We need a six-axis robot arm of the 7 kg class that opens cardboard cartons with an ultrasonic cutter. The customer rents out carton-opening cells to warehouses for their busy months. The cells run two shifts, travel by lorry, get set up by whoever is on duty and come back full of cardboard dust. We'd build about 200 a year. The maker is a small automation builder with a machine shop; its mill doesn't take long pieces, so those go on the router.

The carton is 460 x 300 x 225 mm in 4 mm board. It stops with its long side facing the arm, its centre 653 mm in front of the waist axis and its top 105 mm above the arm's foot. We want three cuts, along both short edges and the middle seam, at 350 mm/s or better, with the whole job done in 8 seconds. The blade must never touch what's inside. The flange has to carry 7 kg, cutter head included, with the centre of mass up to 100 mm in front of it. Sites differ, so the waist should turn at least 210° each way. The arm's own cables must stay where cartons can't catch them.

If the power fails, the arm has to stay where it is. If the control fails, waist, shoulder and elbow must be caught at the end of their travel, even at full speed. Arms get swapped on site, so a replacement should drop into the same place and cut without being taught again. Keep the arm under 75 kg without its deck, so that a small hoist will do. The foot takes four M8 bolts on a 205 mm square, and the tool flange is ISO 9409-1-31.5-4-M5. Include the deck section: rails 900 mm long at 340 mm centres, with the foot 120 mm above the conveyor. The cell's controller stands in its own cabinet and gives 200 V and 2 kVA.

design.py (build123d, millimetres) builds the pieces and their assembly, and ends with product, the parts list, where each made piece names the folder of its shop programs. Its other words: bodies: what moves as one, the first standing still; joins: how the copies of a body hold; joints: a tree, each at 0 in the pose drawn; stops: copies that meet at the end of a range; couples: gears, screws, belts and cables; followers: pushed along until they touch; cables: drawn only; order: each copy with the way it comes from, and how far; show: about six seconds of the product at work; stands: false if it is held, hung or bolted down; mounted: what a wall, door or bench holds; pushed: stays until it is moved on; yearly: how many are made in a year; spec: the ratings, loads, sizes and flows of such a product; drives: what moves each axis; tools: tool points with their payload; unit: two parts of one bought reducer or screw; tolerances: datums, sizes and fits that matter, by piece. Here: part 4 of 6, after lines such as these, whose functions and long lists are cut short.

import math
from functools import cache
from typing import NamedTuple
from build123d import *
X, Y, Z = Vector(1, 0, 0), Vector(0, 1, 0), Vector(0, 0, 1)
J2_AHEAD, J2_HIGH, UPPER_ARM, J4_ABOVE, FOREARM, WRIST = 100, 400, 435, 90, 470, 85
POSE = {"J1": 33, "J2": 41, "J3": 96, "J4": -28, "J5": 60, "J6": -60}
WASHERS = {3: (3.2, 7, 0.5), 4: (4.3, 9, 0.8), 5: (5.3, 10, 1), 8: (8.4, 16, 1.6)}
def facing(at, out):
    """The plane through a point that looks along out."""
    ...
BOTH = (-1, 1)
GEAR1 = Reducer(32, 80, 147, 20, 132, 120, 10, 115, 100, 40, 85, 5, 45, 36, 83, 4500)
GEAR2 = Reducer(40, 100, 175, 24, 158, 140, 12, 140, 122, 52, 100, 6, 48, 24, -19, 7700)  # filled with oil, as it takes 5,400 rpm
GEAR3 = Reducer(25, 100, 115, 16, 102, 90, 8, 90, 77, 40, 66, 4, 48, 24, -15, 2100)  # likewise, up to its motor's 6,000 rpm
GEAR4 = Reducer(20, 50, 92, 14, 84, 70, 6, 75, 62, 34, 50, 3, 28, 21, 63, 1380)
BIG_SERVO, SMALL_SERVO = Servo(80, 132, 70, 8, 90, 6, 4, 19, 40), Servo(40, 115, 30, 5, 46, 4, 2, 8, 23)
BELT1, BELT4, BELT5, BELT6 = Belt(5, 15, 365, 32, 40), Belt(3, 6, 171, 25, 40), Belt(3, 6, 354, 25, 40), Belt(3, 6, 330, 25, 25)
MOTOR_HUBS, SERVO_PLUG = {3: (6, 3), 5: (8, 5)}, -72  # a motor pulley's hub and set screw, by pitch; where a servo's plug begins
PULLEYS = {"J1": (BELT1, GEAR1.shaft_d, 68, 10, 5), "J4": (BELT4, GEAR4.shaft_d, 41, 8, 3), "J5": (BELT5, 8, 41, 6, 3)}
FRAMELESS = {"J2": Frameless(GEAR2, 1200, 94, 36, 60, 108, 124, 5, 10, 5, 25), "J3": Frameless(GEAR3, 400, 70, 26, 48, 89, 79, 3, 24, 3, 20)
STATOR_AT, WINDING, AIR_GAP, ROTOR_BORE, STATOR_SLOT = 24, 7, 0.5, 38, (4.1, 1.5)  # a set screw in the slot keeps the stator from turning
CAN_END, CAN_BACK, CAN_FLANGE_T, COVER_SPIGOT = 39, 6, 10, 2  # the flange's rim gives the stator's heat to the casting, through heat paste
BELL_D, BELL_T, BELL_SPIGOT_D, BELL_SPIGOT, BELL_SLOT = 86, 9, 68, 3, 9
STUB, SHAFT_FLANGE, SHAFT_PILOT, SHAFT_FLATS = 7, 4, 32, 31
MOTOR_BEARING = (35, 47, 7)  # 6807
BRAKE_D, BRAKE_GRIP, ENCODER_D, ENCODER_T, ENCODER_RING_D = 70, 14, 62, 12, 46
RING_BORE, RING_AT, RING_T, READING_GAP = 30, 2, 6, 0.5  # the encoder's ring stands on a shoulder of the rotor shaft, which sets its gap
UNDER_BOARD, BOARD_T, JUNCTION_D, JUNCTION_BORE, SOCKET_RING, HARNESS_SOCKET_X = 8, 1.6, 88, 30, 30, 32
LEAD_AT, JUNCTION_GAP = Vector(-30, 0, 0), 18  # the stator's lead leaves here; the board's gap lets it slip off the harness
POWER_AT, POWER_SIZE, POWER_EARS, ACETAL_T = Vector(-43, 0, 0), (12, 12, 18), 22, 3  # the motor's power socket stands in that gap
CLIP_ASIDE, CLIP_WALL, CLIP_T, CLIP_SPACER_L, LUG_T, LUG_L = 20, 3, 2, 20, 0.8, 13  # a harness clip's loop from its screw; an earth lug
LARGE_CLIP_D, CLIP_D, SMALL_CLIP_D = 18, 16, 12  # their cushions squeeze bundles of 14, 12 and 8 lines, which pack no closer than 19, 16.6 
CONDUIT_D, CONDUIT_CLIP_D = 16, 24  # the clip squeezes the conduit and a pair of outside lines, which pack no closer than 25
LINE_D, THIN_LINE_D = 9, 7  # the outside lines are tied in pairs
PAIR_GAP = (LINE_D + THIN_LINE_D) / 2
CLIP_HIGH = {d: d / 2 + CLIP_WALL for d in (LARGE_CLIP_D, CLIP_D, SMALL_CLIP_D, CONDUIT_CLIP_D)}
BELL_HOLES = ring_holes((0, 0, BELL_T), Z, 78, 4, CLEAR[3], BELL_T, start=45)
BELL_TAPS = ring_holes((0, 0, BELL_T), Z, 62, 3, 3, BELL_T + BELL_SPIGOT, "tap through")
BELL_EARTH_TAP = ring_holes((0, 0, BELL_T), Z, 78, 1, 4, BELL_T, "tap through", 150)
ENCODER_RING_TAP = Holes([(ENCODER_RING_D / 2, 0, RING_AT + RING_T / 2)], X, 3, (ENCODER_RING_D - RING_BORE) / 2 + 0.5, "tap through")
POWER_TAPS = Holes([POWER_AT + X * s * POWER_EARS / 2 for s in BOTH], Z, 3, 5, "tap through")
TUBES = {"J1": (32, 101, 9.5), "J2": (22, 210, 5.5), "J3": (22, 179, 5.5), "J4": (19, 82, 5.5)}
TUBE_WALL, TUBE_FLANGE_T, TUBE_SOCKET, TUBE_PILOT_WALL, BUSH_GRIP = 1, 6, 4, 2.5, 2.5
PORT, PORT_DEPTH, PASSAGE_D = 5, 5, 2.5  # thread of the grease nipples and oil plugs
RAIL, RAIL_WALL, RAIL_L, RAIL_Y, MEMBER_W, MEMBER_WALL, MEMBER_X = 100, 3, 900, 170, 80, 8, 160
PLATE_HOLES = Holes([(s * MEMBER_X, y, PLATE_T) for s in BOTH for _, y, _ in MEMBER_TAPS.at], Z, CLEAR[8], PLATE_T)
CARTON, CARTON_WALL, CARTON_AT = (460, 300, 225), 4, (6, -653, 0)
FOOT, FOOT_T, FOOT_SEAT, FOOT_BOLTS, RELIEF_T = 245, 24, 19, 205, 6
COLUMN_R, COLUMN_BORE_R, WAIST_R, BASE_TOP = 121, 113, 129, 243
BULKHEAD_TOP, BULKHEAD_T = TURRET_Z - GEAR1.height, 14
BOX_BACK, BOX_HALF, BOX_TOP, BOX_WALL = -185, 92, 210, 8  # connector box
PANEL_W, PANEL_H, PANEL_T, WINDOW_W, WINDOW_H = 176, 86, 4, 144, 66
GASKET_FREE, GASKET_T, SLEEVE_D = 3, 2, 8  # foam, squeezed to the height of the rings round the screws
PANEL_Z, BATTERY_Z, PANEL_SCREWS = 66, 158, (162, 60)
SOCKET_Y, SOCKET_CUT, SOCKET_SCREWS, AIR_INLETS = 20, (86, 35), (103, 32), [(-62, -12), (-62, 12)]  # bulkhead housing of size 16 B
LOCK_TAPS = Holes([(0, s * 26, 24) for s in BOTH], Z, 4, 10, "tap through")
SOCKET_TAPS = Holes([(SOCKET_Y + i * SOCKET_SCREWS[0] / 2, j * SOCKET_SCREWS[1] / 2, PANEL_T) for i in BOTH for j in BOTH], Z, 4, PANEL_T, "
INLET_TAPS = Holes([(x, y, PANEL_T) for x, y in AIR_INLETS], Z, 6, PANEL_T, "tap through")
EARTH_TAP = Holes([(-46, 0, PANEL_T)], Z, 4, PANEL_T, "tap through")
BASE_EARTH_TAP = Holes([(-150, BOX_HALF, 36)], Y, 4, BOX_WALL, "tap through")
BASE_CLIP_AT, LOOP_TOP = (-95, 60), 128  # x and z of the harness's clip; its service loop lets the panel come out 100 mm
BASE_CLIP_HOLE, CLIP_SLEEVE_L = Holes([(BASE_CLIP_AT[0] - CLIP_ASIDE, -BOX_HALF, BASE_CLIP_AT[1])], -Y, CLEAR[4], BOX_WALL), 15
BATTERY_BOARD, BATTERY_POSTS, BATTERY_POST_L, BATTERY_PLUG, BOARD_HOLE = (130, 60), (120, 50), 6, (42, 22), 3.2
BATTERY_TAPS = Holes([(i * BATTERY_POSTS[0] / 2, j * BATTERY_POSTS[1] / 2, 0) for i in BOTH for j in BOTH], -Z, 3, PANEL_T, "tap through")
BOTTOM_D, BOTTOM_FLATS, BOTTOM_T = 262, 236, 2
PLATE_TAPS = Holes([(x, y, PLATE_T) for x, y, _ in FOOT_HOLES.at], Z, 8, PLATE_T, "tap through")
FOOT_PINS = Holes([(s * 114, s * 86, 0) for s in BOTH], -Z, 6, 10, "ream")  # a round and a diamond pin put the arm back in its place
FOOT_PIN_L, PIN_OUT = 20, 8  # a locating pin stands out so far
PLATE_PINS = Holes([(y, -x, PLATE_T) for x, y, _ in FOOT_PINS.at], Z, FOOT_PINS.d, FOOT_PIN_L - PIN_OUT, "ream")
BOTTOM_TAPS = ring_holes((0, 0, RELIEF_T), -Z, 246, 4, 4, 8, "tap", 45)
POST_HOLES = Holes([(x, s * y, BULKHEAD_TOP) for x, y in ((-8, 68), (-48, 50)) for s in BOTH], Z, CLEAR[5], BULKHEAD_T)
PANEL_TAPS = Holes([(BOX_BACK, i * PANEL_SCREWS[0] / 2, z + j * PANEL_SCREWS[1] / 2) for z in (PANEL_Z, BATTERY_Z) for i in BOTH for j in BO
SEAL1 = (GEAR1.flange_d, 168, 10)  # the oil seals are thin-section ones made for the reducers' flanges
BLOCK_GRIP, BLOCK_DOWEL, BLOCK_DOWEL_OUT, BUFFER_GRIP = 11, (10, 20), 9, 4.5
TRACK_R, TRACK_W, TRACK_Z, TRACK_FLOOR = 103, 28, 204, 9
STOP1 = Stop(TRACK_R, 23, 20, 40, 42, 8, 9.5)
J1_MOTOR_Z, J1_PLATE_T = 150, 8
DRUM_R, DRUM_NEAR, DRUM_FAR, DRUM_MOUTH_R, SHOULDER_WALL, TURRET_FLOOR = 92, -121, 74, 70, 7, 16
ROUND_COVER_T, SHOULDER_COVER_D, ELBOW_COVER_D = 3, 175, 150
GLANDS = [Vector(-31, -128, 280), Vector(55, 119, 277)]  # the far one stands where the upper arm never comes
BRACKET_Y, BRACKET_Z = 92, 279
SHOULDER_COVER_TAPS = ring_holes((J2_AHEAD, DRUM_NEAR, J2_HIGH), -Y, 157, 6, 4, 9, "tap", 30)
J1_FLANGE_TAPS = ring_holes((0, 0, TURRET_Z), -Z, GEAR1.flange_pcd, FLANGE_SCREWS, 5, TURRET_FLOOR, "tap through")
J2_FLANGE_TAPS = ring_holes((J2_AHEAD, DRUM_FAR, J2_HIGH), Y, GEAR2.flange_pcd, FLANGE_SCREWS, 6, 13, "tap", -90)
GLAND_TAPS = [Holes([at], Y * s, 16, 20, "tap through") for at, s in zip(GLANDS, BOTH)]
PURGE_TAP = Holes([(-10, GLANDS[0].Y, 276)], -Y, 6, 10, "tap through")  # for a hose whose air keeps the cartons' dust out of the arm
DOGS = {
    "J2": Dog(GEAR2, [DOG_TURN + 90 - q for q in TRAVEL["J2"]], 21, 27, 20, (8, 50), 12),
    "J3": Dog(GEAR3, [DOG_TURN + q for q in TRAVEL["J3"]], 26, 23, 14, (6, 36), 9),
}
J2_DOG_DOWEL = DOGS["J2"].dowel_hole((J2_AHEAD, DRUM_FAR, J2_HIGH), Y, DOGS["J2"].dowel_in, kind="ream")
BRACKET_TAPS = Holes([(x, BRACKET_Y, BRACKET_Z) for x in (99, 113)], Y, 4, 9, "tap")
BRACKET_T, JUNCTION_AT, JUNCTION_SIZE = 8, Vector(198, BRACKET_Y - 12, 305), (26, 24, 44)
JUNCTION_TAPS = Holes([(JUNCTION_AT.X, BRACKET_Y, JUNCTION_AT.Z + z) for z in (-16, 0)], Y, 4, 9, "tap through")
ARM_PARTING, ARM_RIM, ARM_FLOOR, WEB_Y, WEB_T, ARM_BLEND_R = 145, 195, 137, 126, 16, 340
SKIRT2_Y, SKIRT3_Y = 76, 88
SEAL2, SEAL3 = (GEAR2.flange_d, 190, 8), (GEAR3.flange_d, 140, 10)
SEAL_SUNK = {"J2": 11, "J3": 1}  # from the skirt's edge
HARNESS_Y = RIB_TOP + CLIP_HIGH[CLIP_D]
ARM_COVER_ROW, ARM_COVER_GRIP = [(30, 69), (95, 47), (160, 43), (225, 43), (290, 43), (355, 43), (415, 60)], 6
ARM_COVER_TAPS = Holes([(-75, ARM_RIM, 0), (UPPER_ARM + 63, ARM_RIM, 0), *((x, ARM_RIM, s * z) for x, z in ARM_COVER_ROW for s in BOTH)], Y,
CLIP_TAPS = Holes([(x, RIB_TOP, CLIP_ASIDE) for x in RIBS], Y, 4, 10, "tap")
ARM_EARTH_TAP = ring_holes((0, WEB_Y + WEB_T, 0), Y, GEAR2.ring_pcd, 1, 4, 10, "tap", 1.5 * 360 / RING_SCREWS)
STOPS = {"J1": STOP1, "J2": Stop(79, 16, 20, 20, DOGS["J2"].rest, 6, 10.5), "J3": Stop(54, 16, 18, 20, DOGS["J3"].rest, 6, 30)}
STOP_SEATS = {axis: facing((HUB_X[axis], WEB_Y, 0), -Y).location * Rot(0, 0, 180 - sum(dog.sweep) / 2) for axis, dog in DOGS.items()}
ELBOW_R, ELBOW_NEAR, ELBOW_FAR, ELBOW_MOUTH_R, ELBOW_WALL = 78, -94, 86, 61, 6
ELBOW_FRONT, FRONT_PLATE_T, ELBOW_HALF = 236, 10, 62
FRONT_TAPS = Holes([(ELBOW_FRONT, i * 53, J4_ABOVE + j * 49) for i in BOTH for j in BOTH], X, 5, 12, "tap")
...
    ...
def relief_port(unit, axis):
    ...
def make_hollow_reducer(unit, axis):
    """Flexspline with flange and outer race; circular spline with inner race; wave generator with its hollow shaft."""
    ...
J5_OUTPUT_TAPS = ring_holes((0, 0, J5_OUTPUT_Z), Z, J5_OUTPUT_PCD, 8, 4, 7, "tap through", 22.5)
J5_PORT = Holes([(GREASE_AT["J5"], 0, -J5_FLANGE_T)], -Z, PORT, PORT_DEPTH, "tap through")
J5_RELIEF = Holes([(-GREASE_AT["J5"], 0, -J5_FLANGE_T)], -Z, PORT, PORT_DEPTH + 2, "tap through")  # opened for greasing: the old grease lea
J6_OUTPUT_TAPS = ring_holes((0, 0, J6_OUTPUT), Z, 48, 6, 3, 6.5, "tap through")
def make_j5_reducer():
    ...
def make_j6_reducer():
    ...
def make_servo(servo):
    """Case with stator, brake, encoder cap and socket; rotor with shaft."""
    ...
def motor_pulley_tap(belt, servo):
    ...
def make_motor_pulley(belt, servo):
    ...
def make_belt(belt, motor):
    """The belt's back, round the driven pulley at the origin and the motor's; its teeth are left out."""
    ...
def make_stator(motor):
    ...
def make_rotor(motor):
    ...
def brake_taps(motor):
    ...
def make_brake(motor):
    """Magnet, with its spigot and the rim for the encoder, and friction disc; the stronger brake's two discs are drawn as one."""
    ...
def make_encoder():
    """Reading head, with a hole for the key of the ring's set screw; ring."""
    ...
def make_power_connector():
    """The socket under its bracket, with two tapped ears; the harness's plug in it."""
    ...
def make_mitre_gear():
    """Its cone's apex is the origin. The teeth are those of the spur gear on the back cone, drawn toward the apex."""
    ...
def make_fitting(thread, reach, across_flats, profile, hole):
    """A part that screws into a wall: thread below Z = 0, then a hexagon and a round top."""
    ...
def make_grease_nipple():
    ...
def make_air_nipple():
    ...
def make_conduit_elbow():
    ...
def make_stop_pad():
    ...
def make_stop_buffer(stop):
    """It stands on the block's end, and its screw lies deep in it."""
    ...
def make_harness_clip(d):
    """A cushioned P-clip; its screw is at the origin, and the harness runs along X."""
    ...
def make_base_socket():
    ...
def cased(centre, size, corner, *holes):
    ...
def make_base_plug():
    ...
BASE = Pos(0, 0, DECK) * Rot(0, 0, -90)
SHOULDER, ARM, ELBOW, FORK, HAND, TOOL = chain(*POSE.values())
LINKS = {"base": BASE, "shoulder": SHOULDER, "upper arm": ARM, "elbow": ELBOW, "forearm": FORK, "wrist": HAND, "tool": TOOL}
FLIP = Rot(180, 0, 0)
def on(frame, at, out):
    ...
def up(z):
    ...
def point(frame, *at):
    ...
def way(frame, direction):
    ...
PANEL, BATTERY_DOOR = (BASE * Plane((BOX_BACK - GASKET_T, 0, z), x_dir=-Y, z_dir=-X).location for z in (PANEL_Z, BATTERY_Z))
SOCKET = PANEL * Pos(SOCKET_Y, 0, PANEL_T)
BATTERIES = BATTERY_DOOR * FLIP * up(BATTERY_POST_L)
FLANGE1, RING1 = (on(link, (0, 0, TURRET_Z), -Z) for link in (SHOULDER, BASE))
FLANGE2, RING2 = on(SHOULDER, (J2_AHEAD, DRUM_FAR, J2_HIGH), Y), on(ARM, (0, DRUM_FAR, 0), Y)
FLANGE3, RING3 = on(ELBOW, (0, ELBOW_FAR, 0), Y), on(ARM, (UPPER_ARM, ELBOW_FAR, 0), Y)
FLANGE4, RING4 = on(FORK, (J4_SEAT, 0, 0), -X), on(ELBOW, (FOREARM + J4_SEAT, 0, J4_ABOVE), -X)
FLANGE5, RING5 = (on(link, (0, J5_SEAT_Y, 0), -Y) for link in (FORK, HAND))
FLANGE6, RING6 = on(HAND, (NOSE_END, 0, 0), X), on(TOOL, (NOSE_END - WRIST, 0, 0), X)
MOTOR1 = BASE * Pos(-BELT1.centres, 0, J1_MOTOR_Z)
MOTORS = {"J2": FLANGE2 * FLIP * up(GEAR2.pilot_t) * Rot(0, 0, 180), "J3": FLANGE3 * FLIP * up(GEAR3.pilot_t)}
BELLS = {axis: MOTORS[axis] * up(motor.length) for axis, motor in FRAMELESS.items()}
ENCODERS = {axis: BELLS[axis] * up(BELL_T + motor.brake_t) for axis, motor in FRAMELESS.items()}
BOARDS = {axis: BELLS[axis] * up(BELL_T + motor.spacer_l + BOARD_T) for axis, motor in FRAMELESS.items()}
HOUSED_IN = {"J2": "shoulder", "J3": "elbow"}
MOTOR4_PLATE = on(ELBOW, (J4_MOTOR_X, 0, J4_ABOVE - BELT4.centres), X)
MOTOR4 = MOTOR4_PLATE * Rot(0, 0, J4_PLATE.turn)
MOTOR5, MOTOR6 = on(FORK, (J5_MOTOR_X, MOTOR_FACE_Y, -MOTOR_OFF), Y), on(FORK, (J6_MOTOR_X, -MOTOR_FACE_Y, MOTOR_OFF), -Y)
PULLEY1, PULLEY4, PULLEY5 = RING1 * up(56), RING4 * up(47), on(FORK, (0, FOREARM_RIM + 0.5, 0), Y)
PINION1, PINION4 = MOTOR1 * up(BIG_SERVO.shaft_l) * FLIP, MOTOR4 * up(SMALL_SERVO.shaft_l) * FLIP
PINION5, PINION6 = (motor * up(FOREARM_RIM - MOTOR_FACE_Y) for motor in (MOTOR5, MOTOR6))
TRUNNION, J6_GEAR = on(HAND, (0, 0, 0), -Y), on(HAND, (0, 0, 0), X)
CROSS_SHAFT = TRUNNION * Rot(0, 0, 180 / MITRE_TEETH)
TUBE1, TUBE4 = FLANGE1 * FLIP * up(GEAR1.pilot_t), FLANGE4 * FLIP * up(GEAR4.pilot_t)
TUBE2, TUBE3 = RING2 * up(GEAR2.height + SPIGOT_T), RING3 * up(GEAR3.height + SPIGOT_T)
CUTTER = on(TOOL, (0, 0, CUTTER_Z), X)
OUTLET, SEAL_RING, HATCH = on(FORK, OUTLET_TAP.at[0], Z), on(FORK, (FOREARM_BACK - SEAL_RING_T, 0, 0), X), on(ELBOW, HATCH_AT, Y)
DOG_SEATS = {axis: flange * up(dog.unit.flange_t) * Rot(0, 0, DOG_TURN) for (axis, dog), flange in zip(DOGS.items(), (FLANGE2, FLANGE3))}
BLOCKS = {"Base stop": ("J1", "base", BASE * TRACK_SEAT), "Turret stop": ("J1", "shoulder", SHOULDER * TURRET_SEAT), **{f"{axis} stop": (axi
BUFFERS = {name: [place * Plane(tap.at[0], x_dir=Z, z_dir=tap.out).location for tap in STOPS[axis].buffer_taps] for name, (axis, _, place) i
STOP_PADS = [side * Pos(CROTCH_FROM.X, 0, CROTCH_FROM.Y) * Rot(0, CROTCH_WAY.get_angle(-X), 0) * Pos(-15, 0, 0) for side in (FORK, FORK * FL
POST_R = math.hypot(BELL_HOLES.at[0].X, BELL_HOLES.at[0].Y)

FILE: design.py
EXIT_HIGH = CLIP_HIGH[LARGE_CLIP_D], CLIP_HIGH[CLIP_D]
EXIT2, EXIT3 = (board * up(CLIP_SPACER_L + high) * Rot(0, 0, 45 + math.degrees(math.asin(CLIP_ASIDE / POST_R))) for board, high in zip(BOARDS.values(), EXIT_HIGH))
DRIVE_CLIPS = [frame * Pos(math.sqrt(POST_R**2 - CLIP_ASIDE**2), -CLIP_ASIDE, -high) for frame, high in zip((EXIT2, EXIT3), EXIT_HIGH)]
BASE_CLIP = on(BASE, Vector(BASE_CLIP_HOLE.at[0]) + Y * (BOX_WALL + CLIP_SLEEVE_L), Y) * Rot(0, 0, -90)
FOREARM_CLIP = on(FORK, ANCHOR_TAP.at[0], Y) * Rot(0, 0, 180)
CONDUIT_CLIP = on(ELBOW, CONDUIT_TAP.at[0], Z) * up(CONDUIT_SLEEVE_L) * Rot(0, 0, 90)
STEADY_POSTS = [on(ELBOW, (ELBOW_FRONT, y, z), -X) for _, y, z in J4_STEADY_TAPS.at]


def seats(frame, holes, grip=0):
    """Where the screws of these tapped holes bear."""
    return [on(frame, p, holes.out) * up(grip) for p in holes.at]


def tube_ends(axis, place):
    return [place * up(TUBE_FLANGE_T + BUSH_GRIP), place * up(TUBE_SOCKET - TUBES[axis][1]) * FLIP]


def on_flats(frame, taps, shaft_d, length):
    """Where set screws stand when their points bear on the flats."""
    return [on(frame, Z * Vector(h.at[0]).Z, h.out) * up(shaft_d / 2 - FLAT_DEPTH + length) for h in taps]


GREASE_NIPPLES = [seats(FLANGE1, reducer_taps(GEAR1, "J1")[0][-1])[0], seats(FLANGE4, reducer_taps(GEAR4, "J4")[0][-1])[0], seats(FLANGE5, J5_PORT)[0], seats(HAND, WRIST_PORTS)[0]]
OIL_PLUGS = seats(RING2, reducer_taps(GEAR2, "J2")[1][-1]) + seats(RING3, reducer_taps(GEAR3, "J3")[1][-1]) + seats(HAND, WRIST_PORTS)[1:] + seats(FLANGE5, J5_RELIEF)
OIL_PLUGS += seats(FLANGE1, relief_port(GEAR1, "J1")) + seats(FLANGE4, relief_port(GEAR4, "J4"))
# Pairs of a round and a diamond pin; each is placed by its tip, and its X runs along the line between them
FOOT_PIN_SEATS, FRONT_PIN_SEATS = (
    [frame * Plane(at, x_dir=Vector(holes.at[1]) - Vector(holes.at[0]), z_dir=holes.out).location * up(PIN_OUT) * FLIP for at in holes.at] for frame, holes in ((up(RAIL), PLATE_PINS), (ELBOW, FRONT_DOWELS)))
# Earth lugs: connector panel, base, upper arm, J2 motor, J3 motor, forearm
LUGS = [seats(PANEL, EARTH_TAP, -PANEL_T)[0] * FLIP * Rot(0, 0, 90), seats(BASE, BASE_EARTH_TAP, -BOX_WALL)[0] * FLIP, seats(ARM, ARM_EARTH_TAP)[0] * Rot(0, 0, 214),
        *(seats(bell, BELL_EARTH_TAP)[0] * Rot(0, 0, 245) for bell in BELLS.values()), seats(FORK, FOREARM_EARTH_TAP)[0] * Rot(0, 0, -32)]
CAP, BUTTON, SET = "ISO4762", "ISO7380", "ISO4026"
# Name: standard, thread, length, body, places. All go in with medium thread lock, except the earth screws and those of the ABS covers.
SCREWS = {
    "Deck bolt": (CAP, 8, 30, "base", seats(up(RAIL), PLATE_HOLES, WASHERS[8][2])),
    "Foot bolt": (CAP, 8, 35, "base", seats(up(RAIL), PLATE_TAPS, FOOT_SEAT + WASHERS[8][2])),
    "Bottom cover screw": (BUTTON, 4, 8, "base", seats(BASE, BOTTOM_TAPS, BOTTOM_T)),
    "Panel screw": (BUTTON, 4, 12, "base", seats(BASE, PANEL_TAPS, GASKET_T + PANEL_T)),
    "Socket screw": (BUTTON, 4, 8, "base", seats(PANEL, SOCKET_TAPS, 4)),
    "Plug locking screw": (CAP, 4, 12, "base", seats(SOCKET, LOCK_TAPS, 4)),
    "Panel earth screw": (BUTTON, 4, 12, "base", seats(PANEL, EARTH_TAP)),
    "Base earth screw": (BUTTON, 4, 16, "base", seats(BASE, BASE_EARTH_TAP)),
    "Base clip screw": (CAP, 4, 35, "base", seats(BASE, BASE_CLIP_HOLE)),
    "Battery board screw": (CAP, 3, 6, "base", seats(BATTERY_DOOR, BATTERY_TAPS, BATTERY_POST_L + BOARD_T)),
    "J1 ring screw": (CAP, 5, 25, "base", seats(RING1, reducer_taps(GEAR1, "J1")[1][0], BULKHEAD_T)),
    "J1 flange screw": (CAP, 5, 30, "shoulder", seats(SHOULDER, J1_FLANGE_TAPS, GEAR1.flange_t)),
    "J1 motor screw": (CAP, 6, 16, "base", seats(MOTOR1, motor_holes(BIG_SERVO))),
    "Bulkhead screw": (CAP, 5, 25, "base", seats(BASE, POST_HOLES)),
    "J1 post screw": (CAP, 5, 20, "base", [on(BASE, (x, y, J1_MOTOR_Z - WASHERS[5][2]), -Z) for x, y, _ in POST_HOLES.at]),
    "J1 pulley set screw": (SET, 5, 10, "J1 input", on_flats(PULLEY1, pulley_taps("J1"), GEAR1.shaft_d, 10)),
    "J1 motor set screw": (SET, 5, 10, "J1 motor", on_flats(PINION1, [motor_pulley_tap(BELT1, BIG_SERVO)], BIG_SERVO.shaft_d, 10)),
    "Shoulder cover screw": (BUTTON, 4, 10, "shoulder", seats(SHOULDER, SHOULDER_COVER_TAPS, ROUND_COVER_T)),
    "Bracket screw": (BUTTON, 4, 16, "shoulder", seats(SHOULDER, BRACKET_TAPS, BRACKET_T)),
    "Conduit junction screw": (BUTTON, 4, 16, "shoulder", seats(SHOULDER, JUNCTION_TAPS, BRACKET_T)),
    "J2 flange screw": (CAP, 6, 35, "shoulder", seats(SHOULDER, J2_FLANGE_TAPS, GEAR2.flange_t)[2:]),
    "J2 dog screw": (CAP, 6, 55, "shoulder", seats(DOG_SEATS["J2"], DOGS["J2"].screw_holes, -DOGS["J2"].screw_holes.sink[1])),
    "J2 ring screw": (CAP, 6, 25, "upper arm", seats(RING2, reducer_taps(GEAR2, "J2")[1][0], WEB_T)),
    "J3 flange screw": (CAP, 4, 25, "elbow", seats(ELBOW, J3_FLANGE_TAPS, GEAR3.flange_t)[2:]),
    "J3 dog screw": (CAP, 4, 40, "elbow", seats(DOG_SEATS["J3"], DOGS["J3"].screw_holes, -DOGS["J3"].screw_holes.sink[1])),
    "J3 ring screw": (CAP, 4, 25, "upper arm", seats(RING3, reducer_taps(GEAR3, "J3")[1][0], WEB_T)),
    "Clip screw": (BUTTON, 4, 10, "upper arm", seats(ARM, CLIP_TAPS, CLIP_T)),
    "Arm earth screw": (CAP, 4, 8, "upper arm", seats(ARM, ARM_EARTH_TAP, LUG_T)),
    "Arm cover screw": (CAP, 6, 16, "upper arm", seats(ARM, ARM_COVER_TAPS, ARM_COVER_GRIP)),
    "Elbow cover screw": (BUTTON, 4, 10, "elbow", seats(ELBOW, ELBOW_COVER_TAPS, ROUND_COVER_T)),
    "Hatch screw": (BUTTON, 4, 8, "elbow", seats(ELBOW, HATCH_TAPS, ROUND_COVER_T)),
    "Blanking screw": (BUTTON, 6, 8, "elbow", seats(ELBOW, SLING_TAP)),
    "Conduit clip screw": (BUTTON, 4, 20, "elbow", seats(ELBOW, CONDUIT_TAP, CONDUIT_SLEEVE_L + CLIP_T)),
    "Front plate screw": (CAP, 5, 16, "elbow", seats(ELBOW, FRONT_TAPS, FRONT_PLATE_T - FRONT_PLATE_HOLES[0].sink[1])),
    "J4 ring screw": (CAP, 3, 16, "elbow", seats(RING4, reducer_taps(GEAR4, "J4")[1][0], FRONT_PLATE_T)),
    "J4 flange screw": (CAP, 3, 20, "forearm", seats(FORK, J4_FLANGE_TAPS, GEAR4.flange_t)),
    "Seal ring screw": (CAP, 3, 12, "forearm", seats(FORK, SEAL_RING_TAPS, SEAL_RING_T - SEAL_RING_HOLES.sink[1])),
    "J4 post screw": (CAP, 4, 35, "elbow", [on(ELBOW, (J4_MOTOR_X - WASHERS[4][2], y, z), -X) for _, y, z in J4_POST_TAPS.at]),
    "Steady screw": (CAP, 3, 8, "elbow", [post * up(CLIP_SPACER_L + ACETAL_T) for post in STEADY_POSTS]),
    "Forearm clip screw": (BUTTON, 4, 10, "forearm", seats(FORK, ANCHOR_TAP, CLIP_T)),
    "Forearm earth screw": (CAP, 4, 8, "forearm", seats(FORK, FOREARM_EARTH_TAP, LUG_T)),
    "Cartridge screw": (CAP, 3, 10, "forearm", seats(FORK, CARTRIDGE_TAPS, J5_FLANGE_T)),
    "J4 pulley set screw": (SET, 3, 6, "J4 input", on_flats(PULLEY4, pulley_taps("J4"), GEAR4.shaft_d, 6)),
    "J5 pulley set screw": (SET, 3, 6, "J5 input", on_flats(PULLEY5, pulley_taps("J5"), 8, 6)),
    "J5 flange screw": (CAP, 3, 10, "forearm", seats(FORK, J5_FLANGE_TAPS, J5_FLANGE_T)),
    "J5 output screw": (CAP, 4, 12, "wrist", seats(RING5, J5_OUTPUT_TAPS, WRIST_WEB)),
    "Motor plate screw": (CAP, 4, 12, "forearm", [p for h in WRIST_MOTOR_TAPS for p in seats(FORK, h, SMALL_PLATE_T + WASHERS[4][2])]),
    "Forearm cover screw": (CAP, 3, 10, "forearm", [p for h in SIDE_TAPS for p in seats(FORK, h, COVER_GRIP)]),
    "Trunnion screw": (CAP, 3, 10, "wrist", seats(HAND, TRUNNION_TAPS, TRUNNION_T - TRUNNION_HOLES.sink[1])),
    "Cross gear set screw": (SET, 3, 4, "J6 cross shaft", on_flats(CROSS_SHAFT, [MITRE_TAP], 8, 4)),
    "Cross pulley set screw": (SET, 3, 4, "J6 cross shaft", on_flats(CROSS_SHAFT * up(FOREARM_RIM), [motor_pulley_tap(BELT6, SMALL_SERVO)], 8, 4)),
    "J6 gear set screw": (SET, 3, 4, "J6 input", on_flats(J6_GEAR, [MITRE_TAP], 8, 4)),
    "J6 ring screw": (CAP, 3, 20, "wrist", seats(HAND, J6_RING_TAPS, J6_RING_T - 4)),
    "Tool flange screw": (CAP, 3, 10, "tool", seats(RING6, J6_OUTPUT_TAPS, FLANGE_T - FLANGE_HOLES.sink[1])),
    "Tool screw": (CAP, 5, 20, "tool", seats(RING6 * up(J6_OUTPUT), FLANGE_TAPS, CROSS_FROM + CROSS_T - CROSS_HOLES[0].sink[1])),
    "Side plate screw": (CAP, 5, 16, "tool", seats(TOOL, CROSS_TAPS, SIDE_T - SIDE_HOLES[0].sink[1])),
    "Clamp screw": (CAP, 5, 25, "tool", seats(TOOL, CLAMP_TAPS, SIDE_T + WASHERS[5][2])),
    "Clamp cap screw": (CAP, 4, 30, "tool", seats(TOOL, CAP_TAPS, CLAMP_GAP + CAP_GRIP)),
    "Sensor screw": (CAP, 3, 16, "tool", seats(TOOL, SENSOR_TAPS, SIDE_T) + seats(TOOL, COUPLER_TAPS, SIDE_T)),
    "Guard screw": (BUTTON, 4, 10, "tool", seats(TOOL, TAB_TAPS, TAB_T)),
    "Spare hole screw": (BUTTON, 4, 6, "tool", seats(TOOL, CROSS_SPARE_TAP) + seats(TOOL, SIDE_SPARE_TAPS)[:1]),
    "Blade set screw": (SET, 3, 4, "tool", seats(CUTTER, BLADE_TAP, BLADE_T / 2 - 1)),
}
for axis, link, place in (("J1", "shoulder", TUBE1), ("J2", "upper arm", TUBE2), ("J3", "upper arm", TUBE3), ("J4", "forearm", TUBE4)):
    SCREWS[f"{axis} tube screw"] = (CAP, 3, 10, link, seats(place, tube_flange_holes(axis)))
for name, (axis, link, place) in BLOCKS.items():
    SCREWS |= {
        f"{name} screw": (CAP, STOPS[axis].screw, 20, link, seats(place, STOPS[axis].screw_holes, BLOCK_GRIP - STOPS[axis].height)),
        f"{name} buffer screw": (CAP, 4, 10, link, [buffer * up(BUFFER_GRIP) for buffer in BUFFERS[name]]),
    }
for (axis, motor), link, clip in zip(FRAMELESS.items(), HOUSED_IN.values(), DRIVE_CLIPS):
    SCREWS |= {
        f"{axis} shaft screw": (CAP, 3, 10, f"{axis} rotor", seats(MOTORS[axis], motor.shaft_taps, SHAFT_FLANGE)),
        f"{axis} housing screw": (CAP, motor.screw, motor.grip + 2 * motor.screw, link, seats(MOTORS[axis], motor.cover_taps, motor.grip)),
        f"{axis} stator set screw": (SET, 4, 8, link, [on(MOTORS[axis], (0, motor.stator_d / 2 - STATOR_SLOT[1], STATOR_AT + motor.stack / 2), Y) * up(8)]),
        f"{axis} brake screw": (CAP, 3, 20, link, seats(BELLS[axis], BELL_TAPS, BRAKE_GRIP)),
        f"{axis} encoder screw": (BUTTON, 3, 16, link, seats(BELLS[axis] * up(BELL_T), brake_taps(motor), ENCODER_T)),
        f"{axis} encoder set screw": (SET, 3, 6, f"{axis} rotor", on_flats(ENCODERS[axis], [ENCODER_RING_TAP], RING_BORE, 6)),
        f"{axis} board screw": (CAP, 3, 8, link, [BOARDS[axis] * Pos(p.X, p.Y, z) for p, z in zip(BELL_HOLES.at[1:], (ACETAL_T, ACETAL_T, 0))]),
        f"{axis} socket screw": (CAP, 3, 8, link, seats(BOARDS[axis], POWER_TAPS, ACETAL_T)),
        f"{axis} clip screw": (CAP, 3, 8, link, [clip * up(CLIP_T + WASHERS[3][2])]),
        f"{axis} earth screw": (CAP, 4, 8, link, seats(BELLS[axis], BELL_EARTH_TAP, LUG_T)),
    }
for axis, link, motor, pinion in (("J4", "elbow", MOTOR4, PINION4), ("J5", "forearm", MOTOR5, PINION5), ("J6", "forearm", MOTOR6, PINION6)):
    SCREWS |= {
        f"{axis} motor screw": (CAP, 4, 10, link, seats(motor, motor_holes(SMALL_SERVO))),
        f"{axis} motor set screw": (SET, 3, 4, f"{axis} motor", on_flats(pinion, [motor_pulley_tap(BELT4, SMALL_SERVO)], SMALL_SERVO.shaft_d, 4)),
    }


def screws(name):
    return [place * make_screw(*SCREWS[name][:3]) for place in SCREWS[name][4]]


def washers(name):
    d = SCREWS[name][1]
    return [place * up(-WASHERS[d][2]) * make_washer(d) for place in SCREWS[name][4]]


# ================================================================ Harness
def corner(link, *at):
    return link, point(LINKS[link], *at)


def service_loop(y, z, aside):
    """From the back of the connector panel, up and over."""
    return [corner("base", SOCKET_BACK, y, z), corner("base", SOCKET_BACK + 27, y, z), corner("base", SOCKET_BACK + 27, aside, LOOP_TOP), corner("base", BASE_CLIP_AT[0], aside, LOOP_TOP)]


# The bundle's middle, from the base socket through the axes of J1 to J4; it is clipped on both sides of each, and twists between the clips
SOCKET_BACK, SPINE_Y, FLOOR_RUN, FAN_X = BOX_BACK - GASKET_T - PANEL_T + 10, BOX_WALL + CLIP_SLEEVE_L + CLIP_HIGH[LARGE_CLIP_D] - BOX_HALF, 27, -149
SPINE = [
    *service_loop(-50, PANEL_Z, SPINE_Y), corner("base", BASE_CLIP_AT[0], SPINE_Y, FLOOR_RUN), corner("base", -10, SPINE_Y, FLOOR_RUN),
    corner("base", 0, 0, FLOOR_RUN + 10), corner("shoulder", 0, 0, 298), corner("shoulder", 85, -48, 338),
    ("shoulder", point(EXIT2, 58, 0, 0)), ("shoulder", EXIT2.position), corner("upper arm", 0, HARNESS_Y, 0),
    corner("upper arm", UPPER_ARM, HARNESS_Y, 0), ("elbow", EXIT3.position), ("elbow", point(EXIT3, 58, 0, 0)), ("elbow", point(EXIT3, 58, 0, -42)),
    corner("elbow", 66, 0, J4_ABOVE), corner("elbow", 150, 0, J4_ABOVE),
]
AT_J2, IN_J2, IN_ARM, AT_J3, IN_ELBOW = 10, 11, 12, 14, 16  # corners of the spine at which cables leave it or change their places
# Each line's place in the bundle, as radius and angle: in the clips of base and shoulder, in those of upper arm and elbow, and in the forearm's
PLACES = {
    "J2 power": [(6, 261)],
    "J2 signal": [(6.8, 97)],
    "J3 power": [(6.8, 139), (5.8, 116)],
    "J3 signal": [(6.8, 210), (5.8, 248)],
    "J4 power": [(7, 59), (6, 69)],
    "J4 signal": [(2.3, 317), (2.6, 295)],
    "J5 power": [(2.6, 70), (2.1, 166), (4.1, 225)],
    "J5 signal": [(6.3, 322), (6.3, 315), (4.3, 171)],
    "J6 power": [(3, 175), (6, 200), (4.1, 13)],
    "J6 signal": [(7.3, 175), (6.3, 160), (4.3, 318)],
    "tool signal": [(4.2, 10), (2.8, 20), (0, 0)],
    "earth": [(7.8, 297), (6.8, 284), (4.8, 273)],
    "air 1": [(7.3, 354), (6.3, 352), (4.3, 119)],
    "air 2": [(7.3, 25), (6.3, 29), (4.3, 68)],
}


def lane(radius, angle):
    """Corners of one cable that keeps its place beside the bundle's middle."""
    runs = [(b[1] - a[1]).normalized() for a, b in zip(SPINE, SPINE[1:])]
    aside, corners = way(BASE, Y.rotate(Axis.X, angle)) * radius, []
    for (link, at), before, after in zip(SPINE, runs[:1] + runs, runs + runs[-1:]):
        mitre = (before + after).normalized()
        corners.append((link, at + aside - before * (aside.dot(mitre) / before.dot(mitre))))
        aside -= mitre * 2 * aside.dot(mitre)
    return corners


def cable(d, finish, corners, bend=3.6):
    """Straight runs, and at each corner a bend whose radius is so many diameters."""
    runs = [b[1] - a[1] for a, b in zip(corners, corners[1:])]
    wanted = [0.1] + [bend * d * math.tan(math.radians(a.get_angle(b)) / 2) for a, b in zip(runs, runs[1:])] + [0.1]
    shares = [min(1, (run.length - 0.5) / (a + b)) for run, a, b in zip(runs, wanted, wanted[1:])]
    through = [[*corners[0], runs[0].normalized()]]
    for k, (link, at) in enumerate(corners[1:-1]):
        for side, run in zip(BOTH, runs[k : k + 2]):
            through.append([link, at + run.normalized() * side * wanted[k + 1] * min(shares[k : k + 2]), run.normalized()])
    return {"d": d, "finish": finish, "through": through + [[*corners[-1], runs[-1].normalized()]]}


def behind(link, bell, *corners):
    return [(link, point(bell, at)) for at in corners]


def to_forearm(line):
    """A line's way from the base socket, on through the J4 tube and the forearm's clip."""
    radius, angle = PLACES[line][2]
    aside = (Y * radius).rotate(Axis.X, angle)
    return LANES[line][:IN_ELBOW] + [corner("elbow", Vector(66, 0, J4_ABOVE) + aside.rotate(Axis.X, POSE["J4"])), corner("forearm", X * FAN_X + aside)]

def drive_leads(axis):
    """A frameless motor's own leads: stator and earth to the power socket, brake and encoder to the junction board."""
    link, bell, board = HOUSED_IN[axis], BELLS[axis], BOARDS[axis]
    socket, lug = POWER_AT - Z * POWER_SIZE[2], LUGS[3 + list(BELLS).index(axis)]
    return [
        cable(5.5, "orange rubber", behind(link, bell, LEAD_AT - Z * 8, LEAD_AT + Z * 2, POWER_AT + Z * 22) + behind(link, board, socket)),
        cable(EARTH_D, "yellow rubber", behind(link, lug, (LUG_L, 0, 2), (LUG_L + 10.5, 0, 2)) + behind(link, board, socket - Y * 3)),
        *(cable(3, "black rubber", behind(link, ENCODERS[axis], (0, s * r, z), (0, s * 54, z)) + behind(link, board, (0, s * 54, 15), (0, s * SOCKET_RING, 15), (0, s * SOCKET_RING, 0)))
          for s, r, z in ((-1, BRAKE_D / 2, -8), (1, ENCODER_D / 2, 6))),
    ]


def to_plug(axis, *corners):
    return behind(HOUSED_IN[axis], BOARDS[axis], *corners, POWER_AT + Z * 34, POWER_AT + Z * 12)


def to_board(axis, *corners):
    return behind(HOUSED_IN[axis], BOARDS[axis], *corners, (HARNESS_SOCKET_X, 0, 0))


def past_clip(line, x):
    """A J2 or J3 line's way from the base socket through the clip on its own motor, until it is so far from the axis."""
    frame, last = {"J2": (EXIT2, AT_J2), "J3": (EXIT3, AT_J3)}[line.split()[0]]
    link, at = LANES[line][last - 1]
    _, y, z = point(frame.inverse(), at)
    return LANES[line][:last] + behind(link, frame, (x, y, z))


def to_servo(link, motor, side, z=SERVO_PLUG):
    return behind(link, motor, (-SMALL_SERVO.side / 2 - 5, side * 4, z))


def spliced(first_part, second_part):
    return {**first_part, "through": first_part["through"] + second_part["through"][1:]}


def pair_frame(line, k, side):
    """At a point of an outside line: Z runs along it, and X points to the line that is tied to it."""
    _, at, along = line["through"][k]
    return Plane(at, x_dir=side - along * side.dot(along), z_dir=along).location


def beside(line, side, last, corners):
    """The thinner line of a pair; it follows the other to a point of that, and goes on round corners of its own."""
    through = [[link, point(pair_frame(line, k, side), X * PAIR_GAP), along] for k, (link, _, along) in enumerate(line["through"][: last + 1])]
    link, at, along = through[-1]
    return spliced({**line, "d": THIN_LINE_D, "through": through}, cable(THIN_LINE_D, line["finish"], [(link, at), (link, at + along * 30), *corners], 12))


def from_hatch(line, gland, bow, *inside):
    """One of the tool's lines with its beginning: from corners in the elbow through its gland, and up to the clip."""
    link, at, along = line["through"][0]
    corners = [*inside, *behind(link, HATCH, (*gland, -34), (*gland, bow)), (link, at - along * (bow + 16)), (link, at)]
    return spliced(cable(line["d"], line["finish"], corners), line)


GLAND_MOUTH, CLIP_Z = GLANDS[0] - Y * 25, CONDUIT_TAP.at[0][2] + CONDUIT_SLEEVE_L + CLIP_HIGH[CONDUIT_CLIP_D]
CONDUIT_Z, PAIR_AT = CLIP_Z - (CONDUIT_CLIP_D - CONDUIT_D) / 2, Vector(CONDUIT_X - PAIR_GAP / 2, 0, CLIP_Z + (CONDUIT_CLIP_D - LINE_D) / 2)
FEED_SIDE, CUTTER_SIDE = X - Z, way(ELBOW, X)
# The feed stands forward in a bow, which it gives up as it winds round the waist
FEED = cable(LINE_D, "black rubber", behind("base", BASE, (-84, -500, -57), (-82, -280, -26), (350, -228, 126), (350, -206, 250)) + behind("shoulder", SHOULDER, GLAND_MOUTH - Y * 56, GLAND_MOUTH), 9)
# The tool's pair hangs from the elbow in a loop, so that only the wrist's axes draw on it
CUTTER_LINE = cable(LINE_D, "black rubber", behind("elbow", ELBOW, PAIR_AT + Y * 16, PAIR_AT - Y * 66, (240, -178, 160), (447, -280, -180), (534, -258, -264), (558, -203, -226))
                    + behind("tool", TOOL, (182, 62, -119), (128, 44, -117), (62, -4, -108), (CUTTER_BACK - 20, 0, CUTTER_Z - 30)), 16)
SENSOR_LINE = beside(CUTTER_LINE, CUTTER_SIDE, 13, behind("tool", TOOL, (COUPLER_AT[0] - 8, 14, SIDE_OUT - 6)))
TIES = [(line["through"][k][0], pair_frame(line, k, side)) for line, side, points in ((FEED, FEED_SIDE, (2,)), (CUTTER_LINE, CUTTER_SIDE, (0, 13))) for k in points]
SENSOR_JOINT = corner("elbow", 150, 46, 59)
LANES, EARTH_D = {line: lane(*places[0])[:IN_J2] + lane(*places[:2][-1])[IN_J2:] for line, places in PLACES.items()}, 3
# The conduit stands out from the arm's near side in a bow, which it gives up as the arm stretches
CONDUIT_BOW = behind("shoulder", SHOULDER, JUNCTION_AT + Vector(13, -2, 14), (259, 42, 361)) + behind("elbow", ELBOW, (370, -255, -13), (221, -146, 148), (CONDUIT_X, -63, CONDUIT_Z), (CONDUIT_X, -7, CONDUIT_Z))
# Supply, all from the controller through the base socket; its fuses and current limits are in the controller:
#   six amplifier outputs, 200 V three-phase: J1 4.8 A (15 A peak) and J2 7.6 A (16 A) on two pins a phase, J3 2.6 A (8 A), J4 to J6 0.9 A (2.7 A), each with its earth
#   24 V, 2.5 A for the six brakes, one switched output each; 5 V, 1 A for the encoders, each on its own RS-485 pair
#   3.6 V, 0.2 mA from the battery board, which keeps the encoders' turns; it joins their cables at the base socket, with slack for taking the cover off
# The cables are made for torsion, with 300 V ETFE cores. Each motor has a power cable and, apart from it, a screened signal cable; all unplug at the motor.
#   Power, three phases and earth: J1 4 x 0.75 mm2 and the brake's pair; J2 4 x 1 mm2; J3 4 x 0.5 mm2; J4 to J6 6 x 0.2 mm2 with the brake's pair
#   Signal of J1 and J4 to J6, three pairs: 5 V and its return, battery and its return, RS-485
#   Signal of J2 and J3, four pairs of 0.14 mm2: those three and the brake's, 0.42 A; with the screen they take the nine pins of the junction board
# Earth wires of 1.5 mm2 run from the socket to screws of their own, one to panel and base, one to upper arm and forearm; shoulder and elbow are earthed at their motors' end bells.
# The cell's stop buttons and door switches act in the controller on two channels: the motors brake the arm, then the brakes close and the amplifiers are cut.
# If the power fails, the brakes close and the amplifiers short the windings.
# One hose brings the tool air to the base, and one the purge air to the turret.
# The cutter's generator stands in the cell's cabinet; its line crosses the turret, rises through the conduit, turns in the elbow and hangs from there to the tool.
# The sensor's line (24 V, one input) hangs beside it, and joins the tool signal cable in the elbow.
# These outside lines are the cell builder's. The feed has 790 mm from tie to gland; wound round the waist at the end of J1's range it takes less than 750.
# The tool's pair has 950 mm from tie to tie, which no pose of the wrist puts more than 610 apart; the rest lets it wind half round the forearm.
# The conduit has 875 mm from junction to clip; the cycle and the origins take 770, and no pose with J2 ahead of upright more than 850.
CABLES = [
    *(cable(d, colour, service_loop(y, PANEL_Z, y + 40) + [corner("base", BASE_CLIP_AT[0], y + 40, z), corner("base", -14, y + 40, z), corner("base", -14, 0, z), corner("base", 51 - BELT1.centres, 0, z)])
      for d, colour, y, z in ((7, "orange rubber", 16, PANEL_Z + 8), (4, "green rubber", 8, PANEL_Z))),
    cable(2.5, "red rubber", behind("base", BATTERIES, (*BATTERY_PLUG, BOARD_T), (*BATTERY_PLUG, 25), (-62, BATTERY_PLUG[1], 25), (-62, 58, 25), (20, 58, 25))
          + [corner("base", SOCKET_BACK + 25, -20, PANEL_Z + 10), corner("base", SOCKET_BACK, -20, PANEL_Z + 10)]),
    cable(EARTH_D, "yellow rubber", [corner("base", SOCKET_BACK, 18, PANEL_Z - 12), corner("base", SOCKET_BACK + 20, 18, PANEL_Z - 12)] + behind("base", LUGS[0], (LUG_L + 14, 0, 24), (LUG_L + 14, 0, 2), (LUG_L, 0, 2))),
    cable(EARTH_D, "yellow rubber", behind("base", LUGS[0], (LUG_L, 0, 2), (LUG_L + 17, 0, 2), (LUG_L + 17, 0, 33)) + service_loop(0, 0, 76)[2:] + behind("base", LUGS[1], (LUG_L + 40, 0, 2), (LUG_L, 0, 2))),
    cable(EARTH_D, "yellow rubber", LANES["earth"][:IN_ARM] + behind("upper arm", LUGS[2], (LUG_L + 14, 0, 26), (LUG_L + 14, 0, 2), (LUG_L, 0, 2))),
    cable(EARTH_D, "yellow rubber", behind("upper arm", LUGS[2], (LUG_L, 0, 2), (LUG_L + 18, 0, 2)) + [("upper arm", LANES["earth"][IN_J2][1] + way(ARM, X) * 36)] + to_forearm("earth")[IN_ARM:]
          + behind("forearm", LUGS[5], (LUG_L + 8, 0, 2), (LUG_L, 0, 2))),
    cable(6.5, "orange rubber", past_clip("J2 power", 8) + to_plug("J2")),
    cable(5, "green rubber", past_clip("J2 signal", 13) + to_board("J2", (HARNESS_SOCKET_X + 4, 0, 28))),
    cable(5, "orange rubber", past_clip("J3 power", 63) + to_plug("J3", POWER_AT + Vector(2, 50, 34)), 3.2),
    cable(5, "green rubber", past_clip("J3 signal", 63) + to_board("J3", (56, 32, 24), (HARNESS_SOCKET_X, 0, 24)), 3.2),
    *drive_leads("J2"),
    *drive_leads("J3"),
    cable(4, "black rubber", [SENSOR_JOINT, corner("elbow", 62, 32, J4_ABOVE), corner("elbow", 84, 0, J4_ABOVE)]),
    *(cable(d, colour, LANES[line][:IN_ELBOW] + to_servo("elbow", MOTOR4, side, SERVO_PLUG - 75) + to_servo("elbow", MOTOR4, side, SERVO_PLUG - 16))
      for d, colour, line, side in ((4.5, "orange rubber", "J4 power", -1), (4, "green rubber", "J4 signal", 1))),
    *(cable(d, colour, to_forearm(f"{axis} {kind}") + to_servo("forearm", motor, side), 3.1)
      for axis, motor in (("J5", MOTOR5), ("J6", MOTOR6)) for d, colour, kind, side in ((4.5, "orange rubber", "power", 1), (4, "green rubber", "signal", -1))),
    cable(3, "grey rubber", to_forearm("tool signal") + [corner("forearm", FAN_X - 2, 12, 45.5)] + behind("forearm", OUTLET, (0, 0, 45.5 - TOP_PAD_Z), (0, 0, 2))),
    *(cable(4, "blue plastic", behind("base", PANEL, (x, y, PANEL_T - 5)) + [corner("base", SOCKET_BACK + 44, -x, PANEL_Z + y)]
            + to_forearm(line)[2:] + behind("forearm", FORK, (FAN_X, outlet[1], 29), (*outlet[:2], 35), (*outlet[:2], TOP_PAD_Z - 5)), 3.1)
      for (x, y), line, outlet in zip(AIR_INLETS, ("air 1", "air 2"), AIR_TAPS.at)),
    cable(14, "black rubber", [("base", point(SOCKET, 69, 0, 52)), corner("base", -241, -135, 72), corner("base", -150, -195, 8), corner("base", -98, -268, -26), corner("base", -98, -371, -47), corner("base", -98, -500, -60)], 6),
    cable(8, "black rubber", behind("base", BASE, (-112, -500, -60), (-112, -371, -47), (-110, -282, -14), (-185, -190, -12), (-205, -110, -8), (-262, -40, 14), (-250, 62, 54))
          + behind("base", PANEL, (*AIR_INLETS[0], PANEL_T + 6)), 6),
    spliced(FEED, cable(LINE_D, "black rubber", behind("shoulder", SHOULDER, GLAND_MOUTH, GLANDS[0] + Y * 170, GLANDS[1] - Y * 54, GLANDS[1] + Y * 58, (112, 168, 250), (130, JUNCTION_AT.Y, 254), JUNCTION_AT + Vector(-13, 0, -12)), 15)),
    beside(FEED, FEED_SIDE, 6, behind("shoulder", seats(SHOULDER, PURGE_TAP)[0], Z * 84, Z * 6)),
    spliced(cable(CONDUIT_D, "black plastic", CONDUIT_BOW, 13), cable(CONDUIT_D, "black plastic", CONDUIT_BOW[-1:] + behind("elbow", ELBOW, (CONDUIT_X, 82, CONDUIT_Z)) + behind("elbow", HATCH * Pos(CONDUIT_AT), (0, -28, 20)), 4.6)),
    from_hatch(CUTTER_LINE, CUTTER_GLAND_AT, 56, *behind("elbow", HATCH, (*CONDUIT_AT, 20), (*CONDUIT_AT, -34))),
    from_hatch(SENSOR_LINE, SENSOR_GLAND_AT, 70, SENSOR_JOINT),
    cable(4, "black rubber", [corner("tool", COUPLER_AT[0] + 15, 6, SIDE_OUT - 6), corner("tool", SENSOR_AT[0] - 20, 0, SIDE_OUT - 6)]),
]

# ================================================================ Assembly
if __name__ == "__main__":
    flexspline1, circular1, generator1 = make_hollow_reducer(GEAR1, "J1")
    flexspline2, circular2, generator2 = make_hollow_reducer(GEAR2, "J2")
    flexspline3, circular3, generator3 = make_hollow_reducer(GEAR3, "J3")
    flexspline4, circular4, generator4 = make_hollow_reducer(GEAR4, "J4")
    circular5, flexspline5, generator5 = make_j5_reducer()
    circular6, flexspline6, generator6 = make_j6_reducer()
    big_case, big_rotor = make_servo(BIG_SERVO)
    small_case, small_rotor = make_servo(SMALL_SERVO)
    motor_inner, motor_outer = make_bearing(*MOTOR_BEARING)
    fork_inner, fork_outer = make_bearing(*FORK_BEARING)
    cross_inner, cross_outer = make_bearing(*CROSS_BEARING)
    (brake2, brake_disc2), (brake3, brake_disc3) = (make_brake(motor) for motor in FRAMELESS.values())
    (encoder, encoder_ring), (power_socket, power_plug) = make_encoder(), make_power_connector()
    small_pulley, mitre_gear, forearm_cover = make_motor_pulley(BELT4, SMALL_SERVO), make_mitre_gear(), make_forearm_cover()
    air_fitting, lock_nut = make_air_nipple(), make_nut(4, 7, 3.2, 1.8)
    gland = make_fitting(16, 8, 19, [(7.6, 4), (7.6, 5.5), (10.6, 5.5), (10.6, 19), (7.6, 25)], 10)
    assembly = Compound(children=[
        *[Pos(0, s * RAIL_Y, RAIL / 2) * make_deck_rail() for s in BOTH],  # Deck rail
        *[facing((end * RAIL_L / 2, s * RAIL_Y, RAIL / 2), X * end).location * make_rail_plug() for end in BOTH for s in BOTH],  # Rail plug
        *[Pos(s * MEMBER_X, 0, RAIL / 2) * make_cross_member() for s in BOTH],  # Cross member
        up(RAIL) * make_mounting_plate(),  # Mounting plate-1
        FOOT_PIN_SEATS[0] * make_dowel(FOOT_PINS.d, FOOT_PIN_L),  # Foot dowel-1
        FOOT_PIN_SEATS[1] * make_diamond_pin(FOOT_PINS.d, FOOT_PIN_L),  # Foot diamond pin-1
        Pos(CARTON_AT) * make_carton(),  # Carton-1
        BASE * make_base(),  # Base-1
        BASE * up(RELIEF_T - BOTTOM_T) * make_bottom_cover(),  # Bottom cover-1
        *[door * up(-GASKET_T) * make_panel_gasket() for door in (PANEL, BATTERY_DOOR)],  # Panel gasket
        *[place * make_sleeve(GASKET_T) for place in seats(BASE, PANEL_TAPS)],  # Panel spacer
        PANEL * make_connector_panel(),  # Connector panel-1
        SOCKET * make_base_socket(),  # Base socket-1
        SOCKET * make_base_plug(),  # Controller plug-1
        *[place * air_fitting for place in seats(PANEL, INLET_TAPS)],  # Air inlet
        BATTERY_DOOR * make_battery_cover(),  # Battery cover-1
        *[place * make_spacer(BATTERY_POST_L, PANEL_T) for place in seats(BATTERY_DOOR, BATTERY_TAPS)],  # Short spacer
        BATTERIES * make_battery_board(),  # Battery board-1
        BASE * up(BASE_TOP - SEAL1[2] - 1) * make_oil_seal(*SEAL1),  # J1 oil seal-1
        *[place * make_earth_lug() for place in LUGS],  # Earth lug
        *[place * lock_nut for place in (LUGS[0] * up(LUG_T), LUGS[1] * up(LUG_T), BASE_CLIP * up(CLIP_T))],  # Lock nut
        BASE_CLIP * up(-CLIP_SLEEVE_L) * make_sleeve(CLIP_SLEEVE_L),  # Clip sleeve-1
        *[BLOCKS[name][2] * make_j1_stop_block() for name in ("Base stop", "Turret stop")],  # J1 stop block
        *[place * make_stop_buffer(STOP1) for place in BUFFERS["Base stop"] + BUFFERS["Turret stop"]],  # J1 stop buffer
        *[place * Pos(STOPS[axis].radius, 0, -BLOCK_DOWEL_OUT) * make_locating_pin(*BLOCK_DOWEL, BLOCK_DOWEL_OUT) for axis, _, place in BLOCKS.values()],  # Stop block dowel
        *[place * make_grease_nipple() for place in GREASE_NIPPLES],  # Grease nipple
        *[place * make_screw(BUTTON, PORT, 6) for place in OIL_PLUGS],  # Oil plug
        BASE * up(TRACK_Z) * Rot(0, 0, 180) * make_j1_stop_slider(),  # J1 stop slider-1
        FLANGE1 * flexspline1,  # J1 flexspline-1
        RING1 * circular1,  # J1 circular spline-1
        RING1 * generator1,  # J1 wave generator-1
        PULLEY1 * make_j1_pulley(),  # J1 pulley-1
        MOTOR1 * Rot(0, 0, 180) * big_case,  # J1 motor-1
        MOTOR1 * big_rotor,  # J1 motor rotor-1
        MOTOR1 * make_j1_motor_plate(),  # J1 motor plate-1
        *[BASE * Pos(x, y, J1_MOTOR_Z + J1_PLATE_T) * make_j1_motor_post() for x, y, _ in POST_HOLES.at],  # J1 motor post
        PINION1 * make_motor_pulley(BELT1, BIG_SERVO),  # J1 motor pulley-1
        PULLEY1 * up(PULLEYS["J1"][3] + 0.5) * make_belt(BELT1, (-BELT1.centres, 0)),  # J1 belt-1
        TUBE1 * make_large_tube_flange(),  # Large tube flange-1
        TUBE1 * make_j1_cable_tube(),  # J1 cable tube-1
        *[end * make_tube_bush(TUBES["J1"][0]) for end in tube_ends("J1", TUBE1)],  # Large cable bush
        SHOULDER * make_shoulder(),  # Shoulder-1
        on(SHOULDER, (J2_AHEAD, DRUM_NEAR, J2_HIGH), -Y) * make_shoulder_cover(),  # Shoulder cover-1
        *[seats(SHOULDER, tap)[0] * gland for tap in GLAND_TAPS],  # Cable gland
        seats(SHOULDER, PURGE_TAP)[0] * air_fitting,  # Purge air inlet-1
        on(SHOULDER, (0, BRACKET_Y + BRACKET_T, 0), -Y) * make_conduit_bracket(),  # Conduit bracket-1
        SHOULDER * cased(JUNCTION_AT, JUNCTION_SIZE, 3, JUNCTION_TAPS),  # Conduit junction-1
        FLANGE2 * flexspline2,  # J2 flexspline-1
        RING2 * circular2,  # J2 circular spline-1
        FLANGE2 * generator2,  # J2 wave generator-1
        MOTORS["J2"] * make_j2_rotor_shaft(),  # J2 rotor shaft-1
        MOTORS["J2"] * make_rotor(FRAMELESS["J2"]),  # J2 rotor-1
        MOTORS["J2"] * make_stator(FRAMELESS["J2"]),  # J2 stator-1
        MOTORS["J2"] * make_j2_motor_housing(),  # J2 motor housing-1
        BELLS["J2"] * up(BELL_T) * brake2,  # J2 brake-1
        BELLS["J2"] * up(BELL_T) * brake_disc2,  # J2 brake disc-1
        *[place * make_spacer(FRAMELESS["J2"].spacer_l, BELL_T + CAN_BACK) for place in seats(BELLS["J2"], BELL_HOLES)],  # J2 long spacer
        DOG_SEATS["J2"] * make_j2_stop_dog(),  # J2 stop dog-1
        seats(SHOULDER, J2_DOG_DOWEL, -J2_DOG_DOWEL.depth)[0] * make_locating_pin(*DOGS["J2"].dowel, J2_DOG_DOWEL.depth + GEAR2.flange_t),  # J2 dog dowel-1
        on(ARM, (0, SKIRT2_Y + SEAL_SUNK["J2"], 0), Y) * make_oil_seal(*SEAL2),  # J2 oil seal-1
        TUBE2 * make_j2_cable_tube(),  # J2 cable tube-1
        FLANGE3 * flexspline3,  # J3 flexspline-1
        RING3 * circular3,  # J3 circular spline-1
        FLANGE3 * generator3,  # J3 wave generator-1
        MOTORS["J3"] * make_j3_rotor_shaft(),  # J3 rotor shaft-1
        MOTORS["J3"] * make_rotor(FRAMELESS["J3"]),  # J3 rotor-1
        MOTORS["J3"] * make_stator(FRAMELESS["J3"]),  # J3 stator-1
        MOTORS["J3"] * make_j3_motor_housing(),  # J3 motor housing-1
        BELLS["J3"] * up(BELL_T) * brake3,  # J3 brake-1
        BELLS["J3"] * up(BELL_T) * brake_disc3,  # J3 brake disc-1
        *[place * make_spacer(FRAMELESS["J3"].spacer_l, BELL_T + CAN_BACK) for place in seats(BELLS["J3"], BELL_HOLES)],  # J3 long spacer
        DOG_SEATS["J3"] * make_j3_stop_dog(),  # J3 stop dog-1
        seats(ELBOW, J3_DOG_DOWEL, -J3_DOG_DOWEL.depth)[0] * make_locating_pin(*DOGS["J3"].dowel, J3_DOG_DOWEL.depth + GEAR3.flange_t),  # J3 dog dowel-1
        on(ARM, (UPPER_ARM, SKIRT3_Y + SEAL_SUNK["J3"], 0), Y) * make_oil_seal(*SEAL3),  # J3 oil seal-1
        TUBE3 * make_j3_cable_tube(),  # J3 cable tube-1
        *[bell * make_end_bell() for bell in BELLS.values()],  # End bell
        *[bell * up(-1) * motor_inner for bell in BELLS.values()],  # Motor bearing inner ring
        *[bell * up(-1) * motor_outer for bell in BELLS.values()],  # Motor bearing outer ring
        *[place * encoder for place in ENCODERS.values()],  # Encoder
        *[place * encoder_ring for place in ENCODERS.values()],  # Encoder ring
        *[board * up(-BOARD_T) * make_junction_board() for board in BOARDS.values()],  # Junction board
        *[board * make_socket_bracket() for board in BOARDS.values()],  # Socket bracket
        *[board * power_socket for board in BOARDS.values()],  # Motor power socket
        *[board * power_plug for board in BOARDS.values()],  # Motor power plug
        *[clip * up(-CLIP_SPACER_L) * make_spacer(CLIP_SPACER_L, 6) for clip in DRIVE_CLIPS],  # Clip spacer
        *[clip * up(CLIP_T) * make_washer(3) for clip in DRIVE_CLIPS],  # Clip washer
        *[place * make_tube_flange() for place in (TUBE2, TUBE3)],  # Tube flange
        *[end * make_tube_bush(TUBES["J2"][0]) for end in tube_ends("J2", TUBE2) + tube_ends("J3", TUBE3)],  # Cable bush
        ARM * make_upper_arm(),  # Upper arm-1
        ARM * make_upper_arm_cover(),  # Upper arm cover-1
        ARM * STOP_SEATS["J2"] * make_j2_stop_block(),  # J2 stop block-1
        *[place * make_stop_buffer(STOPS["J2"]) for place in BUFFERS["J2 stop"]],  # J2 stop buffer
        ARM * STOP_SEATS["J3"] * make_j3_stop_block(),  # J3 stop block-1
        *[place * make_stop_buffer(STOPS["J3"]) for place in BUFFERS["J3 stop"]],  # J3 stop buffer
        *[place * make_stop_pad() for place in STOP_PADS],  # Stop pad
        *[place * make_harness_clip(LARGE_CLIP_D) for place in (BASE_CLIP, DRIVE_CLIPS[0])],  # Large harness clip
        *[place * make_harness_clip(CLIP_D) for place in (*seats(ARM, CLIP_TAPS), DRIVE_CLIPS[1])],  # Harness clip
        ELBOW * make_elbow(),  # Elbow-1
        on(ELBOW, (0, ELBOW_NEAR, 0), -Y) * make_elbow_cover(),  # Elbow cover-1
        HATCH * make_elbow_hatch(),  # Elbow hatch-1
        HATCH * Pos(*CONDUIT_AT, ROUND_COVER_T) * make_conduit_elbow(),  # Conduit fitting-1
        *[HATCH * Pos(*at, ROUND_COVER_T) * gland for at in (CUTTER_GLAND_AT, SENSOR_GLAND_AT)],  # Hatch gland
        *[HATCH * Pos(*at, -3) * make_nut(16, 19, 3) for at in HATCH_ENTRIES],  # Conduit nut
        CONDUIT_CLIP * up(-CONDUIT_SLEEVE_L) * make_sleeve(CONDUIT_SLEEVE_L),  # Conduit sleeve-1
        CONDUIT_CLIP * make_harness_clip(CONDUIT_CLIP_D),  # Conduit clip-1

        FRONT_PIN_SEATS[0] * make_dowel(FRONT_DOWELS.d, 16),  # Front plate dowel-1
        FRONT_PIN_SEATS[1] * make_diamond_pin(FRONT_DOWELS.d, 16),  # Front plate diamond pin-1
        ELBOW * make_elbow_front_plate(),  # Elbow front plate-1
        FLANGE4 * flexspline4,  # J4 flexspline-1
        RING4 * circular4,  # J4 circular spline-1
        RING4 * generator4,  # J4 wave generator-1
        PULLEY4 * make_j4_pulley(),  # J4 pulley-1
        MOTOR4 * small_case,  # J4 motor-1
        MOTOR4 * small_rotor,  # J4 motor rotor-1
        MOTOR4_PLATE * make_j4_motor_plate(),  # J4 motor plate-1
        *[on(ELBOW, (ELBOW_FRONT, y, z), -X) * make_j4_motor_post() for _, y, z in J4_POST_TAPS.at],  # J4 motor post
        *[place * small_pulley for place in (PINION4, PINION5, PINION6, CROSS_SHAFT * up(FOREARM_RIM))],  # Small pulley
        PULLEY4 * up(PULLEYS["J4"][3] + 0.5) * make_belt(BELT4, (-BELT4.centres, 0)),  # J4 belt-1
        TUBE4 * make_j4_cable_tube(),  # J4 cable tube-1
        TUBE4 * make_small_tube_flange(),  # Small tube flange-1
